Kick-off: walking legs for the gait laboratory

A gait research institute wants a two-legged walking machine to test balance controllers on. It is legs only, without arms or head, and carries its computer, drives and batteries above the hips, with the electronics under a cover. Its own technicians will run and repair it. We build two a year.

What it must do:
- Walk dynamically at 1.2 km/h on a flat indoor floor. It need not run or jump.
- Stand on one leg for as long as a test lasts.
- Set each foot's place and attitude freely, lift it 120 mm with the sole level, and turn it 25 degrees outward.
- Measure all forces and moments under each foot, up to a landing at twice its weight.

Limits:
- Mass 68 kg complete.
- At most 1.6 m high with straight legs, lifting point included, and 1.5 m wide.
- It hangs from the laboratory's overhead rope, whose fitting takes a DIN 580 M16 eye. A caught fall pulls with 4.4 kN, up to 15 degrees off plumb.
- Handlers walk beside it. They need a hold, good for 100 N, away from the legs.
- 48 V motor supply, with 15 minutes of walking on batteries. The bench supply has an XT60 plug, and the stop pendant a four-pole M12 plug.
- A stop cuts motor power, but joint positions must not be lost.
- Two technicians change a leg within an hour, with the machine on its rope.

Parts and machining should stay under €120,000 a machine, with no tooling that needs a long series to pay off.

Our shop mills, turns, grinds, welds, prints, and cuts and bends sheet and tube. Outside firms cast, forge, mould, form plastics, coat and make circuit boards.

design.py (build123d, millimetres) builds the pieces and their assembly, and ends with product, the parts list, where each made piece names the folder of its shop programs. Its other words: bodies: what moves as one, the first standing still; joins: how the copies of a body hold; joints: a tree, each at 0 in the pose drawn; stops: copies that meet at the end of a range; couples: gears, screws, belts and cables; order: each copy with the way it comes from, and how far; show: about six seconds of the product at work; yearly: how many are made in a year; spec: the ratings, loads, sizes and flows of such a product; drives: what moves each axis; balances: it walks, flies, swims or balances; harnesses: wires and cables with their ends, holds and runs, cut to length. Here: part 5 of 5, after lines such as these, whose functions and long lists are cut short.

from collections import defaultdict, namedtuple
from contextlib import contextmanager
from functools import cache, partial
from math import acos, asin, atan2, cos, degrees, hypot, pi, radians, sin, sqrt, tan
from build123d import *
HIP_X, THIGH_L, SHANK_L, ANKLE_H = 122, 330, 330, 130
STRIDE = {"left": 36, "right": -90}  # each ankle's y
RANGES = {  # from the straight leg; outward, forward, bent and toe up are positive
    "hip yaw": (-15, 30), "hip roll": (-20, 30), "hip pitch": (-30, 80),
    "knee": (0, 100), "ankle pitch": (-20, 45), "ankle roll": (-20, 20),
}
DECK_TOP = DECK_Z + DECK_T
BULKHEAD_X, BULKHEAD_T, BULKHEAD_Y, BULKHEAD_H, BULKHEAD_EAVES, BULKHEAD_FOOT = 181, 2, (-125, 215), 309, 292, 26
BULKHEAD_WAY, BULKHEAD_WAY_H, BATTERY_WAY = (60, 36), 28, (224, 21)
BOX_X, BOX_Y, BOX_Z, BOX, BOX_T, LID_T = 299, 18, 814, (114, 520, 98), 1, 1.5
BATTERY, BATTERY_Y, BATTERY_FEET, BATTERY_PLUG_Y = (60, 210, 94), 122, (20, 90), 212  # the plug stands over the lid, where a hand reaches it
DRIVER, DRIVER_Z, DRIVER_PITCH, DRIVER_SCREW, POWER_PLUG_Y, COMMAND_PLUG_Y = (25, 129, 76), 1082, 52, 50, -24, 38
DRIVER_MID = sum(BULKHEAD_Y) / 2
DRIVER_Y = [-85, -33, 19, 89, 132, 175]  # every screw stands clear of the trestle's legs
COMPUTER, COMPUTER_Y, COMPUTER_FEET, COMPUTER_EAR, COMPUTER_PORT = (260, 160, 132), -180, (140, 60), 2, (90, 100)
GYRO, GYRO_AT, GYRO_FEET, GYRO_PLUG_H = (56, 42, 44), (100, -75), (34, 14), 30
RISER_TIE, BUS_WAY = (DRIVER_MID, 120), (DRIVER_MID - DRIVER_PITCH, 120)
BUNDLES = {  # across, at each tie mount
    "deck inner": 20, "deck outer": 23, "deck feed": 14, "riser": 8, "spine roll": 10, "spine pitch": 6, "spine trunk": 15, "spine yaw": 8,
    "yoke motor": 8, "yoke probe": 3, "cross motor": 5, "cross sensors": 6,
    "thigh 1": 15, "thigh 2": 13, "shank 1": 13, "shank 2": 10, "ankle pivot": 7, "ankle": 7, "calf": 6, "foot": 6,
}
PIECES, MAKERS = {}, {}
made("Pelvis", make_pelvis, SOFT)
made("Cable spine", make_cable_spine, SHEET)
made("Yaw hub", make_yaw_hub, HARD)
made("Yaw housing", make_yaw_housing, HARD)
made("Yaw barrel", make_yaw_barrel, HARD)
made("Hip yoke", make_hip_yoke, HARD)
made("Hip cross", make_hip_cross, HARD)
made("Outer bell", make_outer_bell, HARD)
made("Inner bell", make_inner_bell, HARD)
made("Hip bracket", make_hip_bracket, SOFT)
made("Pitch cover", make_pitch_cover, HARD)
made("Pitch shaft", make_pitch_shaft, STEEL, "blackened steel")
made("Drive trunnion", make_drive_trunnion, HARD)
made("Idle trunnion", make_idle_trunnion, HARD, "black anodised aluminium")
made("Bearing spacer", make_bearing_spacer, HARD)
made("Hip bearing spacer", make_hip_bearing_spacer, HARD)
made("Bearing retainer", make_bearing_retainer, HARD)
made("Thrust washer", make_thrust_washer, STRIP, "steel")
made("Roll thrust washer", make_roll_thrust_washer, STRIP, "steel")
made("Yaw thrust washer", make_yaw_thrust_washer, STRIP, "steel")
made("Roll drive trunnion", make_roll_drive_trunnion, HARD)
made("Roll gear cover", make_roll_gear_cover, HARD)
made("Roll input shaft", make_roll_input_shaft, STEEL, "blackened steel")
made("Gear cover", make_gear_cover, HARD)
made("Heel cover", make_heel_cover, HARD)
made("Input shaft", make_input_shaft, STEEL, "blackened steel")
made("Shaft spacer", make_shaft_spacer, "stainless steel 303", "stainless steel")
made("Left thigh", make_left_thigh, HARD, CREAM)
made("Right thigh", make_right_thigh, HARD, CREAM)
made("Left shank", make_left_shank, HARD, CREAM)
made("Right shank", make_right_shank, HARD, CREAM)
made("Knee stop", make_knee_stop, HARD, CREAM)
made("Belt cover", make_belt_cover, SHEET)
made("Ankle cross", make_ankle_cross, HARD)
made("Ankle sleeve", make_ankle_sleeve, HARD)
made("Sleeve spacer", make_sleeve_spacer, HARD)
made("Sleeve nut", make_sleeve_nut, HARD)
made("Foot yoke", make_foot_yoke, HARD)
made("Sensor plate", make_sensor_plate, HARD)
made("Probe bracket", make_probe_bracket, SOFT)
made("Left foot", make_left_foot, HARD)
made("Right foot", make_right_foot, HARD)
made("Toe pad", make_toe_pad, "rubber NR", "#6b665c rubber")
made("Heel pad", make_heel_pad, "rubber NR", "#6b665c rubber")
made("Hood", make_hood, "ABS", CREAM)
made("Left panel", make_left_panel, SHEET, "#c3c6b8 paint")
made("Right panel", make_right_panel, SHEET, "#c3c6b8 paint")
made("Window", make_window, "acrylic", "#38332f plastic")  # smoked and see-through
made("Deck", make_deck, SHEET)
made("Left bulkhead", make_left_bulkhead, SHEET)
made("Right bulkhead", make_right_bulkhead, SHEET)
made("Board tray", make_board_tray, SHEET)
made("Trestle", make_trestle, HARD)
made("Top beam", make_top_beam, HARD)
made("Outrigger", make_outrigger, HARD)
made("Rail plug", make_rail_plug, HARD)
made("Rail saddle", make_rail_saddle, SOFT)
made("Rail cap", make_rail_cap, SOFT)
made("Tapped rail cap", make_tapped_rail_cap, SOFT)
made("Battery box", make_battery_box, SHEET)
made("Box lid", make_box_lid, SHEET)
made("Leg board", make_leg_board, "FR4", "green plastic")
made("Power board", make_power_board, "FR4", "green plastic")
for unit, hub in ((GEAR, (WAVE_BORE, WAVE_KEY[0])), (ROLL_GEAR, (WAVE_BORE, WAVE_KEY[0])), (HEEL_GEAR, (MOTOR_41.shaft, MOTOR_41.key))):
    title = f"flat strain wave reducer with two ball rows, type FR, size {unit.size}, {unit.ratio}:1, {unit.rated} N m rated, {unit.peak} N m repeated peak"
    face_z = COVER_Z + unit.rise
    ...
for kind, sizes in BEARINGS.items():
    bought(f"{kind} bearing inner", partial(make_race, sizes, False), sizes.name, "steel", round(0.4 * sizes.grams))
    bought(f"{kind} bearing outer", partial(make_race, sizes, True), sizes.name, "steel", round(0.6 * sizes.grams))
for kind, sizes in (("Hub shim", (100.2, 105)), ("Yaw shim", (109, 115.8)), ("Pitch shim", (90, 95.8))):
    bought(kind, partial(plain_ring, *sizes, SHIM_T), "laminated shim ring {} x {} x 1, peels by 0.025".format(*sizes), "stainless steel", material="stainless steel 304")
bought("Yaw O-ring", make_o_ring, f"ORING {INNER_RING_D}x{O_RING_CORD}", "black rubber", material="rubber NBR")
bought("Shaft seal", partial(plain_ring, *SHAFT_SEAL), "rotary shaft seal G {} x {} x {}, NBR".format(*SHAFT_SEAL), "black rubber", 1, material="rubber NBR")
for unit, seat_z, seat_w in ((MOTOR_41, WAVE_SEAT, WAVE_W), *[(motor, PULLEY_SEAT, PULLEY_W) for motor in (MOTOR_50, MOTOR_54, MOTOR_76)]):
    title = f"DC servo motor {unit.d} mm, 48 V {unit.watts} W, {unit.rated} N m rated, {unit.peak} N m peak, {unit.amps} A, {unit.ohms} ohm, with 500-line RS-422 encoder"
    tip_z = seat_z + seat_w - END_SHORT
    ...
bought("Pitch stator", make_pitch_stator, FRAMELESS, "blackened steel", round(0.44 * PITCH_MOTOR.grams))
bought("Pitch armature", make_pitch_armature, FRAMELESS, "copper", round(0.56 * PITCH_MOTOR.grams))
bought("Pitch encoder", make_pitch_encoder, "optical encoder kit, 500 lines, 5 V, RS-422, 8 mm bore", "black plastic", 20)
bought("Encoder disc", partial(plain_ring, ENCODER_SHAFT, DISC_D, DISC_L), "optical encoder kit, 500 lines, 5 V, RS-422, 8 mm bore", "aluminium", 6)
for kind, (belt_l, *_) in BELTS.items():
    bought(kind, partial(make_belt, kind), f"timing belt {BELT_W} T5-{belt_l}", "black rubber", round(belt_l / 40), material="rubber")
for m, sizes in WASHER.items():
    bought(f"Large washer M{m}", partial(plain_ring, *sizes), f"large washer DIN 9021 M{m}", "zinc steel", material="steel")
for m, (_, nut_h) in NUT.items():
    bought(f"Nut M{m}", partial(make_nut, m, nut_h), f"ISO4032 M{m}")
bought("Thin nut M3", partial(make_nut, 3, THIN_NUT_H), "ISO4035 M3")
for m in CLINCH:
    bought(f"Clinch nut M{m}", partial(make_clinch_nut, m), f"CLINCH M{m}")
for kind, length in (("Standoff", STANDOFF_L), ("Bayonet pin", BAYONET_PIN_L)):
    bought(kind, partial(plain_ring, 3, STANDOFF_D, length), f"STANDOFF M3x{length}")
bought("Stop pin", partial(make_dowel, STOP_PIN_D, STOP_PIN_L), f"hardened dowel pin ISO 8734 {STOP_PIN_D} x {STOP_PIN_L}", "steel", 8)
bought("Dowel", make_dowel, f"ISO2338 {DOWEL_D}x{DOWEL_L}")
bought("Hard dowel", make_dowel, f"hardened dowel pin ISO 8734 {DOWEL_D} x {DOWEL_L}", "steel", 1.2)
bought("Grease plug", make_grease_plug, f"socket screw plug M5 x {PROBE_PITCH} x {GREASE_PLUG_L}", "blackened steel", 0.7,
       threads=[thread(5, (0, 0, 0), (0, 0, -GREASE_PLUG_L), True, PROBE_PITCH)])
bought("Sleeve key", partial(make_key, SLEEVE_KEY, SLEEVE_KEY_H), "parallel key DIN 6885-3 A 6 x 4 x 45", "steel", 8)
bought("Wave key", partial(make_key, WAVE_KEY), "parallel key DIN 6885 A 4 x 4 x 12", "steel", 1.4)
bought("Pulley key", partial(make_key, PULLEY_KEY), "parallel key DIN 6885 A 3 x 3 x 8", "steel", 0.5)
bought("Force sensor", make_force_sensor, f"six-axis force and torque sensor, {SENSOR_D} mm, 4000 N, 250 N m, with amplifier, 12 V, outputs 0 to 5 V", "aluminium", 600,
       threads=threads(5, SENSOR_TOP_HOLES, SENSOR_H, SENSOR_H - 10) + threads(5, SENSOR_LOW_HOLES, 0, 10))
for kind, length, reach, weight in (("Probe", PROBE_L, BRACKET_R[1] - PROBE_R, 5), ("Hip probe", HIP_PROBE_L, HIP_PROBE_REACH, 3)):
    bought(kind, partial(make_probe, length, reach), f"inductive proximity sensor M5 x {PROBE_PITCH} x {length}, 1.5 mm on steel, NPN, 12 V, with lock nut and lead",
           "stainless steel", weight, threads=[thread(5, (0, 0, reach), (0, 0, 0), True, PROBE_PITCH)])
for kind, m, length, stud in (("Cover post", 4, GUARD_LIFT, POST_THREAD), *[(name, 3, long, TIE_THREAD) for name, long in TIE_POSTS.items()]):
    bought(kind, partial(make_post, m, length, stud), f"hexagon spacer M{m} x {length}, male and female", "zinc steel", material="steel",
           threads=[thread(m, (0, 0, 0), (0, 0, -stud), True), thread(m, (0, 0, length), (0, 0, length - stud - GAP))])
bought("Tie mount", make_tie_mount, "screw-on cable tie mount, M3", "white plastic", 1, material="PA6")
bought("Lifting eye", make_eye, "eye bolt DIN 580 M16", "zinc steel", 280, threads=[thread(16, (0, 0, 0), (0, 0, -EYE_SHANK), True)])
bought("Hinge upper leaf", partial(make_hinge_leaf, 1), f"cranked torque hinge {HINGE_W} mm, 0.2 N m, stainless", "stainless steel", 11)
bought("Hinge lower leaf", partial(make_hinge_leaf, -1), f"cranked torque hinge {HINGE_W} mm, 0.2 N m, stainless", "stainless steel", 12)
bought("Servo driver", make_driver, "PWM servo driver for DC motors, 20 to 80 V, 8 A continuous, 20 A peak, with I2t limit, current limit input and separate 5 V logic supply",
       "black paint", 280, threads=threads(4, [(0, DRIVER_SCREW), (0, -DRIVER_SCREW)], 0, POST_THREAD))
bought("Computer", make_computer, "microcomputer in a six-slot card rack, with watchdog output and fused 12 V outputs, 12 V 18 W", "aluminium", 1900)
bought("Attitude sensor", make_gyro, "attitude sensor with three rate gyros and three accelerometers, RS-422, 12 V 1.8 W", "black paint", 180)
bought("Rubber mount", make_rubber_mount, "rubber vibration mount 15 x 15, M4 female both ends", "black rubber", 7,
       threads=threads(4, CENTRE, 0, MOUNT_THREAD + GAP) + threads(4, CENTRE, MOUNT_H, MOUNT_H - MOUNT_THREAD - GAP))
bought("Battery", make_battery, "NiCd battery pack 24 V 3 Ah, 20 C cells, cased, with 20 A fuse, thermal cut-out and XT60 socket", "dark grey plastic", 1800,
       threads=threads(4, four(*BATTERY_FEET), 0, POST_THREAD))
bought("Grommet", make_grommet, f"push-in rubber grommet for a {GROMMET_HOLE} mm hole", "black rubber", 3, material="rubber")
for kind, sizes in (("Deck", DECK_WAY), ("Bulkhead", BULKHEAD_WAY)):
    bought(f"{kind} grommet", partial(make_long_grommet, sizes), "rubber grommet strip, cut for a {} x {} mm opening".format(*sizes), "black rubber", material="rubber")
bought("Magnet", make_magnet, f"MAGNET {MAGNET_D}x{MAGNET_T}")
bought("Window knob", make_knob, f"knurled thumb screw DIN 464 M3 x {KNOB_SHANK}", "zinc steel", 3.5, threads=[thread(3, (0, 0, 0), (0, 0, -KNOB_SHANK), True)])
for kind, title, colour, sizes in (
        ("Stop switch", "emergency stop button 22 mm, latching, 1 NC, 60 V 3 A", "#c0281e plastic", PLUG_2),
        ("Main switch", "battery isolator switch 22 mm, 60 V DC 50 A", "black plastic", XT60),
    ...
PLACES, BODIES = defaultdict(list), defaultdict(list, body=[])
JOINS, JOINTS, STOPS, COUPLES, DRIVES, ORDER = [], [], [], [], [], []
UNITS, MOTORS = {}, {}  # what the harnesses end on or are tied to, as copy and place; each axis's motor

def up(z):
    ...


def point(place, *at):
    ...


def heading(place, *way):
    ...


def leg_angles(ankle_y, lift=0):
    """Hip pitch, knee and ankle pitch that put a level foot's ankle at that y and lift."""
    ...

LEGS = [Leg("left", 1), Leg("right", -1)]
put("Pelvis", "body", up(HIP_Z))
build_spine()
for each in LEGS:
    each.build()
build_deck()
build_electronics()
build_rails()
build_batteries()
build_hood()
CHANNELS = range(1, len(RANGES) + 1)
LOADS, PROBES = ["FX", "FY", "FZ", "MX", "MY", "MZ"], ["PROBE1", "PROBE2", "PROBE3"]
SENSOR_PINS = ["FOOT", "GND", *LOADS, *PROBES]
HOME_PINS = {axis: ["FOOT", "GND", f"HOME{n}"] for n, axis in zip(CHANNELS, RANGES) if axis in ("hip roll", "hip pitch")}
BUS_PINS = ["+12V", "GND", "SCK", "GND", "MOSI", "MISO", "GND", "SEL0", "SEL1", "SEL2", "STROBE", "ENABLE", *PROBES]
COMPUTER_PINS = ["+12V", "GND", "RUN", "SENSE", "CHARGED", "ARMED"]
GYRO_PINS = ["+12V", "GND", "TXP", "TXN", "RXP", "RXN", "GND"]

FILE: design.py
SWITCH_PINS = {
    "Stop switch": ("J5", "RELAY", "STOP"), "Pendant socket": ("J8", "STOP", "LOOP", "LOOP", "COIL"),
    "Main switch": ("J6", "MIDL", "MIDR"), "Inlet": ("J9", "GND", "INLET"),
}
PACK_PINS = {"right": ("J1", "MIDR", "+48V"), "left": ("J2", "GND", "MIDL")}
FEED_REF = {"right": "J3", "left": "J4"}
LEG_PLUGS, LEG_PLUG_H = {  # housing, the leg's harness, x and y; their height over the deck
    "hip motors": ("Mini-Fit 2x9", "hip motors", 24, -46), "hip sensors": ("Micro-Fit 2x7", "hip sensors", 23, -4),
    "leg motors": ("Mini-Fit 2x12", "leg", 16, 38), "ankle and foot": ("Micro-Fit 2x12", "leg", 34, 38),
}, 32
COLOURS = ["brown", "blue", "black", "white", "green", "yellow", "grey", "pink", "red", "violet", "orange"] * 2
HARNESSES = []


def command_pins(channel):
    return [f"CMD{channel}", "ZERO", "ENABLE", "GND", f"A{channel}", f"B{channel}", "+5V", "LIMIT", "GND"]


def plug(unit, by, at=(0, 0), row=(1, 0, 0)):
    copy, place = UNITS[unit]
    return {"on": copy, "by": by, "at": point(place, *at), "out": heading(place), "row": heading(place, *row)}


def on_power_board(ref, keyed="reaches its own socket only"):
    return {"board": "Power board-1", "ref": ref, "keyed": keyed}


def tied(mount, bundle):
    copy, place = UNITS[mount]
    return {"tie": copy, "at": point(place, 0, 0, bundle / 2), "along": heading(place, 1, 0, 0)}


def cable(kind, d, start, end, nets, first=1, end_first=1, amps=0.05, colours=COLOURS):
    cores = [[net, str(first + k), str(end_first + k), colours[k], amps] for k, net in enumerate(nets)]
    return {"kind": f"{len(nets)}x{kind}", "d": d, "from": start, "to": end, "cores": cores}


def screened(*sizes, **more):
    """The last core is the screen's drain wire."""
    lead = cable(*sizes, **more)
    lead["cores"][-1][3:] = "clear", 0
    return lead


def leg_cables(name):
    """Each driver's feed, and each cable from a driver or the leg board to the leg, with the plug pair at which it parts, if any."""
    pairs = {"hip roll": "hip motors", "hip pitch": "hip motors", "knee": "leg motors", "ankle pitch": "leg motors", "ankle roll": "ankle and foot"}
    for n, axis in zip(CHANNELS, RANGES):
        amps, driver, pair = MOTORS[f"{name} {axis}"].amps, f"driver {n}", pairs.get(axis)
        feed = [[f"{name.upper()}{n}", str(n), "1", "red", amps], ["GND", str(n + len(CHANNELS)), "2", "black", amps]]
        yield None, {"kind": "2x1.5 twisted pair", "d": 4.8, "from": "feed", "to": driver, "cores": feed}
        poles, encoder = [f"M{n}A", f"M{n}B"], [f"E{n}V", "GND", *[f"E{n}{line}" for line in ("AP", "AN", "BP", "BN")], "GND"]
        area, d = (0.5, 5) if amps > 2 else (0.25, 4.2)
        yield pair, screened(f"{area} screened robot cable", d, driver, axis, [*poles, *poles, "GND"], 3, amps=amps / 2)
        if axis == "hip pitch":
            yield "hip sensors", screened("0.2 screened twisted robot cable", 4, driver, f"{axis} encoder", encoder, 8)
        else:
            yield pair, screened("0.2 screened twisted robot cable", 4, driver, axis, encoder, 8, 6)
    foot = [*SENSOR_PINS, "GND"]
    yield "ankle and foot", screened("0.08 screened robot cable", 5.4, "sensors", "fan-out", foot, amps=0.1)
    for k, (axis, nets) in enumerate(HOME_PINS.items()):
        yield "hip sensors", cable("0.08 robot cable", 2.4, "sensors", f"{axis} probe", nets, len(foot) + 1 + k * len(nets), amps=0.01)


def parted_cables(name):
    """The body's cables under None, and the leg's under their plug pairs, whose pins are taken in turn."""
    cables = defaultdict(list)
    for pair, lead in leg_cables(name):
        if pair:
            cores = list(enumerate(lead["cores"], 1 + sum(len(other["cores"]) for other in cables[pair])))
            cables[pair].append(lead | {"from": pair, "cores": [[net, str(pin), far, *rest] for pin, (net, _, far, *rest) in cores]})
            lead = lead | {"to": pair, "cores": [[net, near, str(pin), *rest] for pin, (net, near, _, *rest) in cores]}
        cables[None].append(lead)
    return cables


def leg_harnesses(leg, board):
    """The body's side, and three that stay on the leg. Every loop over a joint is tied on both of its links."""
    name, floor, cables = leg.name, leg.at_ankle * up(-ANKLE_H), parted_cables(leg.name)

    def on(link):
        return lambda x, y, z: point(link, leg.side * x, y, z)

    def harness(title, ends, leads, runs):
        for pair, (housing, lower, x, y) in LEG_PLUGS.items():
            half = {"by": housing, "at": body(x, y, LEG_PLUG_H), "row": [0, 1, 0]}
            if title == "drivers":
                ends[pair] = half | {"out": [0, 0, 1], "mates": f"{leg.hand} {lower}.{pair}"}
            elif title == lower:
                ends[pair], leads = half | {"out": [0, 0, -1], "mates": f"{leg.hand} drivers.{pair}"}, leads + cables[pair]
        passed = [stop for run in runs for stop in (run["via"] if isinstance(run, dict) else run)]
        holds = {mount: tied(f"{name} {mount}", bundle) for mount, bundle in BUNDLES.items() if mount in passed}
        return {"name": f"{leg.hand} {title}", "ends": ends, "holds": holds, "runs": runs, "cables": leads}

    def angled(unit, by, link):
        """An angled hood keeps the cable close to the leg."""
        return plug(f"{name} {unit}", by, row=(1, 0, 0) if "hip" in unit else (0, 1, 0)) | {"exit": heading(link)}

    def motor(axis):
        return plug(f"{name} {axis}", "Mini-Fit 2x6", row=(0, 1, 0))

    body, hip, thigh, shank, ankle, foot = map(on, (up(DECK_TOP), leg.at_hip, leg.at_thigh, leg.at_shank, leg.at_ankle, floor))
    ends = {"sensors": {"board": board, "ref": "J2"}, "feed": on_power_board(FEED_REF[name]), "hip yaw": motor("hip yaw")}
    for n, axis in zip(CHANNELS, RANGES):
        ends[f"driver {n}"] = plug(f"{name} {axis} driver", "pluggable 5.08 14", (0, POWER_PLUG_Y), (0, 1, 0)) | {"keyed": "coding pins"}
    drops = list(zip(DRIVER_Y, (220, 180, 155, 162, 186, 220)))[::leg.side]
    laced = [
        ["feed", 245, body(95, 172, 110), "deck feed", 170, body(BULKHEAD_X, 60, 24), "deck outer"],
        ["deck inner", 290, body(45, 55, 50), body(50, 0, 125), body(28, -42, 95), "hip motors"],
        ["deck inner", 235, body(52, 55, 50), body(48, 20, 110), body(25, -2, 85), "hip sensors"],
        ["deck inner", 250, body(62, 72, 50), body(48, 68, 120), body(18, 42, 95), "leg motors"],
        ["deck inner", 270, body(64, 70, 50), body(62, 68, 105), body(36, 42, 85), "ankle and foot"],
    ]
    yield harness("drivers", ends, cables[None], [
        *[{"via": via, "cover": "ties"} for via in laced],
        ["deck inner", 160, body(BULKHEAD_X, 42, 24), "deck outer"],
        ["deck inner", 200, body(BULKHEAD_X, 45, 38), body(210, 45, 65), "riser", 175, body(238, 45 + 12 * leg.side, 215), "sensors"],
        *[["deck outer", length, body(308, DRIVER_MID + 0.7 * (y - DRIVER_MID), 45), f"driver {n}"] for n, (y, length) in zip(CHANNELS, drops)],
        ["deck inner", 122, body(52, 68, 15), body(26, 70, -10), "spine yaw", 230, hip(-95, 76, 60), hip(-80, 100, 22), "hip yaw"],
    ])
    yield harness("hip motors", {"hip roll": motor("hip roll"), "hip pitch": angled("hip pitch", "Micro-Fit 2x3", leg.at_hip)}, [], [
        ["hip motors", 60, "spine roll", 195, hip(-88, -72, 70), "yoke motor", 58, "hip roll"],
        ["spine roll", 208, hip(-58, -50, 118), "cross motor", 42, "hip pitch"],
    ])
    ends = {f"{axis} probe": plug(f"{name} {axis} probe", "lead") for axis in HOME_PINS}
    yield harness("hip sensors", ends | {"hip pitch encoder": angled("hip pitch encoder", "Micro-Fit 2x4", leg.at_hip)}, [], [
        ["hip sensors", 64, "spine pitch", 200, hip(-102, -24, 108), "cross sensors", 39, "hip pitch encoder"],
        ["cross sensors", 76, hip(-95, 16, 25), hip(-103, 4, 42), "hip pitch probe"],
        ["spine pitch", 132, hip(-70, 20, 128), "yoke probe", 72, hip(-62, 62, 74), "hip roll probe"],
    ])
    ends = {
        "knee": angled("knee", "Mini-Fit 2x6", leg.at_thigh), "ankle pitch": angled("ankle pitch", "Mini-Fit 2x6", leg.at_shank),
        "ankle roll": motor("ankle roll"), "force": plug(f"{name} force", "Micro-Fit 2x4"),
        "fan-out": {"by": "strip", "at": foot(44, -91, 35), "along": [-leg.side, -0.55, 0.1], "body": leg.foot},  # a soldered and sleeved joint
    }
    leads = [cable("0.08 cable", 3.8, "fan-out", "force", SENSOR_PINS[:-len(PROBES)], amps=0.1)]
    for k, probe in enumerate(PROBES):
        ends[probe] = plug(f"{name} probe {k + 1}", "lead")
        cores = [[net, str(SENSOR_PINS.index(net) + 1), str(pin + 1), COLOURS[pin], 0.01] for pin, net in enumerate(("FOOT", "GND", probe))]
        leads.append({"kind": "3x0.08 cable", "d": 2.4, "from": "fan-out", "to": probe, "cores": cores})
    yield harness("leg", ends, leads, [
        ["leg motors", 61, "spine trunk"],
        ["ankle and foot", 64, "spine trunk"],
        {"via": ["spine trunk", 370, hip(-100, 66, 90), hip(-100, 98, 10), hip(-94, 55, -52), "thigh 1", 135, "thigh 2"], "cover": "braid"},
        ["thigh 1", 74, "knee"],
        {"via": ["thigh 2", 262, shank(-82, -15, 20), "shank 1"], "cover": "grey braid"},
        ["shank 1", 34, "ankle pitch"],
        {"via": ["shank 1", 77, "shank 2", 185, shank(-45, 0, -205), shank(-30, 34, -248), "calf"], "cover": "braid"},
        ["shank 2", 212, shank(-64, 5, -250), "ankle pivot", 100, "ankle", 59, "ankle roll"],
        {"via": ["calf", 470, shank(100, 60, -268), foot(185, 85, 112), foot(160, -5, 62), "foot"], "cover": "white sleeve"},
        ["foot", 23, "fan-out", 74, foot(10, -86, 37), "force"],
        *[["fan-out", length, foot(x, -76, 54), probe] for probe, x, length in zip(PROBES[::leg.side], (-14, 4, 20), (110, 86, 76))],
    ])


def link(name, start, end, via, lead, holds=None):
    """A cable from one plug to another."""
    return {"name": name, "ends": {"a": start, "b": end}, "holds": holds or {}, "runs": [["a", *via, "b"]], "cables": [lead]}


def side_harnesses(leg, board):
    def body(x, y, z):
        return [leg.side * x, y, DECK_TOP + z]

    pack_ref, *pack_nets = PACK_PINS[leg.name]
    yield from leg_harnesses(leg, board)
    yield link(f"{leg.hand} battery", on_power_board(pack_ref, "either pack suits either socket"), plug(f"{leg.name} battery", "XT60"),
               [170, body(66, 192, 45), "supply", 96, body(BULKHEAD_X, *BATTERY_WAY), "battery", 128, body(285, 216, 20), body(BOX_X, BATTERY_PLUG_Y, -10)],
               cable("3.3 silicone cable", 8.4, "a", "b", pack_nets, amps=20, colours=["black", "red"]),
               {mount: tied(f"{leg.name} deck {mount}", 9) for mount in ("supply", "battery")})
    yield link(f"{leg.hand} bus", {"board": board, "ref": "J3"}, plug("computer", "D-sub 15", (leg.side * COMPUTER_PORT[0], 0)),
               [405, body(285, 5, 205), body(BULKHEAD_X, *BUS_WAY), body(115, -20, 118)], cable("0.14 screened cable", 7, "a", "b", BUS_PINS, amps=0.5))
    for n, axis, y in zip(CHANNELS, RANGES, DRIVER_Y[::leg.side]):
        yield link(f"{leg.hand} {axis} command", {"board": board, "ref": f"J{10 + n}", "keyed": "numbered sleeve"},
                   plug(f"{leg.name} {axis} driver", "JST XH 9", (0, COMMAND_PLUG_Y), (0, 1, 0)) | {"keyed": "numbered sleeve"},
                   [150, body(255, y, 205), body(295, y, 178)], screened("0.08 screened cable", 3.8, "a", "b", command_pins(n), amps=0.1))


for count, each in enumerate(LEGS):
    HARNESSES += side_harnesses(each, f"Leg board-{count + 1}")
for kind, by, lead, d, length in (("Stop switch", "Micro-Fit 2x1", "0.34 cable", 3.2, 108), ("Pendant socket", "Micro-Fit 2x2", "0.25 cable", 3.8, 118)):
    ref, *switched = SWITCH_PINS[kind]
    HARNESSES.append(link(kind, on_power_board(ref), plug(kind, by, row=(0, 1, 0)), [length], cable(lead, d, "a", "b", switched, amps=0.7)))
for kind, gauge, amps, length in (("Main switch", 12, 20, 115), ("Inlet", 14, 15, 100)):
    ref, *poles = SWITCH_PINS[kind]
    wires = [[net, f"a.{k + 1}", f"b.{k + 1}", f"AWG{gauge} silicone {colour}", amps] for k, (net, colour) in enumerate(zip(poles, ("black", "red")))]
    HARNESSES.append({"name": kind, "ends": {"a": on_power_board(ref), "b": plug(kind, "XT60")}, "runs": [["a", length, "b"]], "wires": wires})
HARNESSES.append(link("Computer supply", on_power_board("J7"), plug("computer", "D-sub 9"), [330, [5, 60, DECK_TOP + 165]],
                      cable("0.5 cable", 6, "a", "b", COMPUTER_PINS, amps=2.7)))
HARNESSES.append(link("Attitude sensor", plug("computer", "Micro-Fit 2x4", (0, COMPUTER_PORT[1] - GYRO_PLUG_H)), plug("gyro", "Micro-Fit 2x4"), [88],
                      screened("0.14 screened twisted cable", 4, "a", "b", GYRO_PINS, amps=0.15)))
for harness in HARNESSES:
    harness["after"] = "Top beam-1"


def stance(left, right, seconds, **more):
    """left and right are an ankle's (y, lift); more gives other axes of both legs, as hip_roll=(left, right)."""
    move = {}
    for k, (leg, foot) in enumerate(zip(LEGS, (left, right))):
        drawn = leg_angles(STRIDE[leg.name])
        move |= {f"{leg.name} {axis}": round(angle - drawn[axis], 1) for axis, angle in leg_angles(*foot).items()}
        move |= {f"{leg.name} {axis}": more.get(axis.replace(" ", "_"), (0, 0))[k] for axis in ("hip yaw", "hip roll", "ankle roll")}
    return {"move": move, "seconds": seconds}


SHOW = [
    stance((120, 40), (-50, 4), 0.4),
    stance((-20, 150), (20, 4), 0.6, hip_roll=(4, 0), ankle_roll=(-4, 0)),
    stance((-135, 5), (120, 5), 0.6),
    stance((-60, 4), (135, 50), 0.4),
    stance((20, 4), (-20, 150), 0.6, hip_roll=(0, 4), ankle_roll=(0, -4)),
    stance((120, 5), (-135, 5), 0.6),
    stance((-60, 190), (-20, 4), 0.8, hip_yaw=(25, 0), hip_roll=(14, 0), ankle_roll=(-14, 0)),
    stance((0, 4), (0, 4), 0.7),
    stance((20, 4), (-60, 190), 0.8, hip_yaw=(0, 25), hip_roll=(0, 14), ankle_roll=(0, -14)),
    stance((STRIDE["left"], 0), (STRIDE["right"], 0), 0.7),
]


def copies(piece):
    shape = MAKERS[piece]()
    return [place * shape for place in PLACES[piece]]


if __name__ == "__main__":
    assembly = Compound(children=[
        *copies("Pelvis"),  # Pelvis
        *copies("Cable spine"),  # Cable spine
        *copies("Yaw hub"),  # Yaw hub
        *copies("Yaw housing"),  # Yaw housing
        *copies("Yaw barrel"),  # Yaw barrel
        *copies("Hip yoke"),  # Hip yoke
        *copies("Hip cross"),  # Hip cross
        *copies("Outer bell"),  # Outer bell
        *copies("Inner bell"),  # Inner bell
        *copies("Hip bracket"),  # Hip bracket
        *copies("Pitch cover"),  # Pitch cover
        *copies("Pitch shaft"),  # Pitch shaft
        *copies("Drive trunnion"),  # Drive trunnion
        *copies("Idle trunnion"),  # Idle trunnion
        *copies("Bearing spacer"),  # Bearing spacer
        *copies("Hip bearing spacer"),  # Hip bearing spacer
        *copies("Bearing retainer"),  # Bearing retainer
        *copies("Thrust washer"),  # Thrust washer
        *copies("Roll thrust washer"),  # Roll thrust washer
        *copies("Yaw thrust washer"),  # Yaw thrust washer
        *copies("Roll drive trunnion"),  # Roll drive trunnion
        *copies("Roll gear cover"),  # Roll gear cover
        *copies("Roll input shaft"),  # Roll input shaft

        *copies("Gear cover"),  # Gear cover
        *copies("Heel cover"),  # Heel cover
        *copies("Input shaft"),  # Input shaft
        *copies("Shaft spacer"),  # Shaft spacer
        *copies("Left thigh"),  # Left thigh
        *copies("Right thigh"),  # Right thigh
        *copies("Left shank"),  # Left shank
        *copies("Right shank"),  # Right shank
        *copies("Knee stop"),  # Knee stop
        *copies("Belt cover"),  # Belt cover
        *copies("Ankle cross"),  # Ankle cross
        *copies("Ankle sleeve"),  # Ankle sleeve
        *copies("Sleeve spacer"),  # Sleeve spacer
        *copies("Sleeve nut"),  # Sleeve nut
        *copies("Foot yoke"),  # Foot yoke
        *copies("Sensor plate"),  # Sensor plate
        *copies("Probe bracket"),  # Probe bracket
        *copies("Left foot"),  # Left foot
        *copies("Right foot"),  # Right foot
        *copies("Toe pad"),  # Toe pad
        *copies("Heel pad"),  # Heel pad
        *copies("Hood"),  # Hood
        *copies("Left panel"),  # Left panel
        *copies("Right panel"),  # Right panel
        *copies("Window"),  # Window
        *copies("Deck"),  # Deck
        *copies("Left bulkhead"),  # Left bulkhead
        *copies("Right bulkhead"),  # Right bulkhead
        *copies("Board tray"),  # Board tray
        *copies("Trestle"),  # Trestle
        *copies("Top beam"),  # Top beam
        *copies("Outrigger"),  # Outrigger
        *copies("Rail plug"),  # Rail plug
        *copies("Rail saddle"),  # Rail saddle
        *copies("Rail cap"),  # Rail cap
        *copies("Tapped rail cap"),  # Tapped rail cap
        *copies("Battery box"),  # Battery box
        *copies("Box lid"),  # Box lid
        *copies("Leg board"),  # Leg board
        *copies("Power board"),  # Power board
        *copies("Inner gear ring"),  # Inner gear ring
        *copies("Outer gear ring"),  # Outer gear ring
        *copies("Flexspline"),  # Flexspline
        *copies("Wave generator"),  # Wave generator
        *copies("Roll inner gear ring"),  # Roll inner gear ring
        *copies("Roll outer gear ring"),  # Roll outer gear ring
        *copies("Roll flexspline"),  # Roll flexspline
        *copies("Roll wave generator"),  # Roll wave generator
        *copies("Heel inner gear ring"),  # Heel inner gear ring
        *copies("Heel outer gear ring"),  # Heel outer gear ring
        *copies("Heel flexspline"),  # Heel flexspline
        *copies("Heel wave generator"),  # Heel wave generator
        *copies("Roller bearing inner"),  # Roller bearing inner
        *copies("Roller bearing outer"),  # Roller bearing outer
        *copies("Idler bearing inner"),  # Idler bearing inner
        *copies("Idler bearing outer"),  # Idler bearing outer
        *copies("Hip roller bearing inner"),  # Hip roller bearing inner
        *copies("Hip roller bearing outer"),  # Hip roller bearing outer
        *copies("Hip idler bearing inner"),  # Hip idler bearing inner
        *copies("Hip idler bearing outer"),  # Hip idler bearing outer
        *copies("Yaw bearing inner"),  # Yaw bearing inner
        *copies("Yaw bearing outer"),  # Yaw bearing outer
        *copies("Shaft bearing inner"),  # Shaft bearing inner
        *copies("Shaft bearing outer"),  # Shaft bearing outer
        *copies("Armature bearing inner"),  # Armature bearing inner
        *copies("Armature bearing outer"),  # Armature bearing outer
        *copies("Hub shim"),  # Hub shim
        *copies("Yaw shim"),  # Yaw shim
        *copies("Pitch shim"),  # Pitch shim
        *copies("Yaw O-ring"),  # Yaw O-ring
        *copies("Shaft seal"),  # Shaft seal
        *copies("Motor 41"),  # Motor 41
        *copies("Motor 41 rotor"),  # Motor 41 rotor
        *copies("Motor 50"),  # Motor 50
        *copies("Motor 50 rotor"),  # Motor 50 rotor
        *copies("Motor 54"),  # Motor 54
        *copies("Motor 54 rotor"),  # Motor 54 rotor
        *copies("Motor 76"),  # Motor 76
        *copies("Motor 76 rotor"),  # Motor 76 rotor
        *copies("Pitch stator"),  # Pitch stator
        *copies("Pitch armature"),  # Pitch armature
        *copies("Pitch encoder"),  # Pitch encoder
        *copies("Encoder disc"),  # Encoder disc
        *copies("Yaw belt"),  # Yaw belt
        *copies("Roll belt"),  # Roll belt
        *copies("Knee belt"),  # Knee belt
        *copies("Ankle belt"),  # Ankle belt
        *copies("Large washer M3"),  # Large washer M3
        *copies("Large washer M4"),  # Large washer M4
        *copies("Large washer M5"),  # Large washer M5
        *copies("Nut M3"),  # Nut M3
        *copies("Nut M4"),  # Nut M4
        *copies("Thin nut M3"),  # Thin nut M3
        *copies("Clinch nut M4"),  # Clinch nut M4
        *copies("Clinch nut M5"),  # Clinch nut M5
        *copies("Standoff"),  # Standoff
        *copies("Bayonet pin"),  # Bayonet pin
        *copies("Stop pin"),  # Stop pin
        *copies("Dowel"),  # Dowel
        *copies("Hard dowel"),  # Hard dowel
        *copies("Grease plug"),  # Grease plug
        *copies("Sleeve key"),  # Sleeve key
        *copies("Wave key"),  # Wave key
        *copies("Pulley key"),  # Pulley key
        *copies("Force sensor"),  # Force sensor
        *copies("Probe"),  # Probe
        *copies("Hip probe"),  # Hip probe
        *copies("Cover post"),  # Cover post
        *copies("Hip tie post"),  # Hip tie post
        *copies("Ankle tie post"),  # Ankle tie post
        *copies("Tie mount"),  # Tie mount
        *copies("Lifting eye"),  # Lifting eye
        *copies("Hinge upper leaf"),  # Hinge upper leaf
        *copies("Hinge lower leaf"),  # Hinge lower leaf
        *copies("Servo driver"),  # Servo driver
        *copies("Computer"),  # Computer
        *copies("Attitude sensor"),  # Attitude sensor
        *copies("Rubber mount"),  # Rubber mount
        *copies("Battery"),  # Battery
        *copies("Grommet"),  # Grommet
        *copies("Deck grommet"),  # Deck grommet
        *copies("Bulkhead grommet"),  # Bulkhead grommet
        *copies("Magnet"),  # Magnet
        *copies("Window knob"),  # Window knob
        *copies("Stop switch head"),  # Stop switch head
        *copies("Stop switch block"),  # Stop switch block
        *copies("Main switch head"),  # Main switch head
        *copies("Main switch block"),  # Main switch block
        *copies("Inlet head"),  # Inlet head
        *copies("Inlet block"),  # Inlet block
        *copies("Pendant socket head"),  # Pendant socket head
        *copies("Pendant socket block"),  # Pendant socket block
        *copies("Button screw M3x8"),  # Button screw M3x8
        *copies("Button screw M4x10"),  # Button screw M4x10
        *copies("Screw M6x10"),  # Screw M6x10
        *copies("Screw M5x16"),  # Screw M5x16
        *copies("Screw M6x25"),  # Screw M6x25
        *copies("Screw M4x14"),  # Screw M4x14
        *copies("Screw M4x12"),  # Screw M4x12
        *copies("Screw M4x16"),  # Screw M4x16
        *copies("Gear pulley 36"),  # Gear pulley 36
        *copies("Button screw M4x8"),  # Button screw M4x8
        *copies("Motor 50 pulley"),  # Motor 50 pulley
        *copies("Screw M4x20"),  # Screw M4x20
        *copies("Button screw M5x10"),  # Button screw M5x10
        *copies("Screw M3x12"),  # Screw M3x12
        *copies("Screw M5x12"),  # Screw M5x12
        *copies("Gear pulley 20"),  # Gear pulley 20
        *copies("Motor 76 pulley"),  # Motor 76 pulley
        *copies("Screw M3x8"),  # Screw M3x8
        *copies("Gear pulley 26"),  # Gear pulley 26
        *copies("Screw M5x10"),  # Screw M5x10
        *copies("Screw M5x25"),  # Screw M5x25
        *copies("Gear pulley 24"),  # Gear pulley 24
        *copies("Button screw M4x12"),  # Button screw M4x12
        *copies("Motor 54 pulley"),  # Motor 54 pulley
        *copies("Screw M3x30"),  # Screw M3x30
        *copies("Button screw M3x6"),  # Button screw M3x6
        *copies("Button screw M4x6"),  # Button screw M4x6
        *copies("Screw M6x30"),  # Screw M6x30
        *copies("Screw M5x55"),  # Screw M5x55
        *copies("Screw M5x60"),  # Screw M5x60
    ])

product = {
    "name": "Biped walking legs prototype",
    "yearly": 2,
    "pieces": PIECES,
    "bodies": dict(BODIES),
    "joins": JOINS,
    "joints": JOINTS,
    "stops": STOPS,
    "couples": COUPLES,
    "drives": DRIVES,
    "harnesses": HARNESSES,
    "order": ORDER,
    "show": SHOW,
    "balances": True,  # it has no brakes: it hangs from its eye when off, and walks under a slack rope
    "spec": {"grams": 68000, "volts": 48},
}
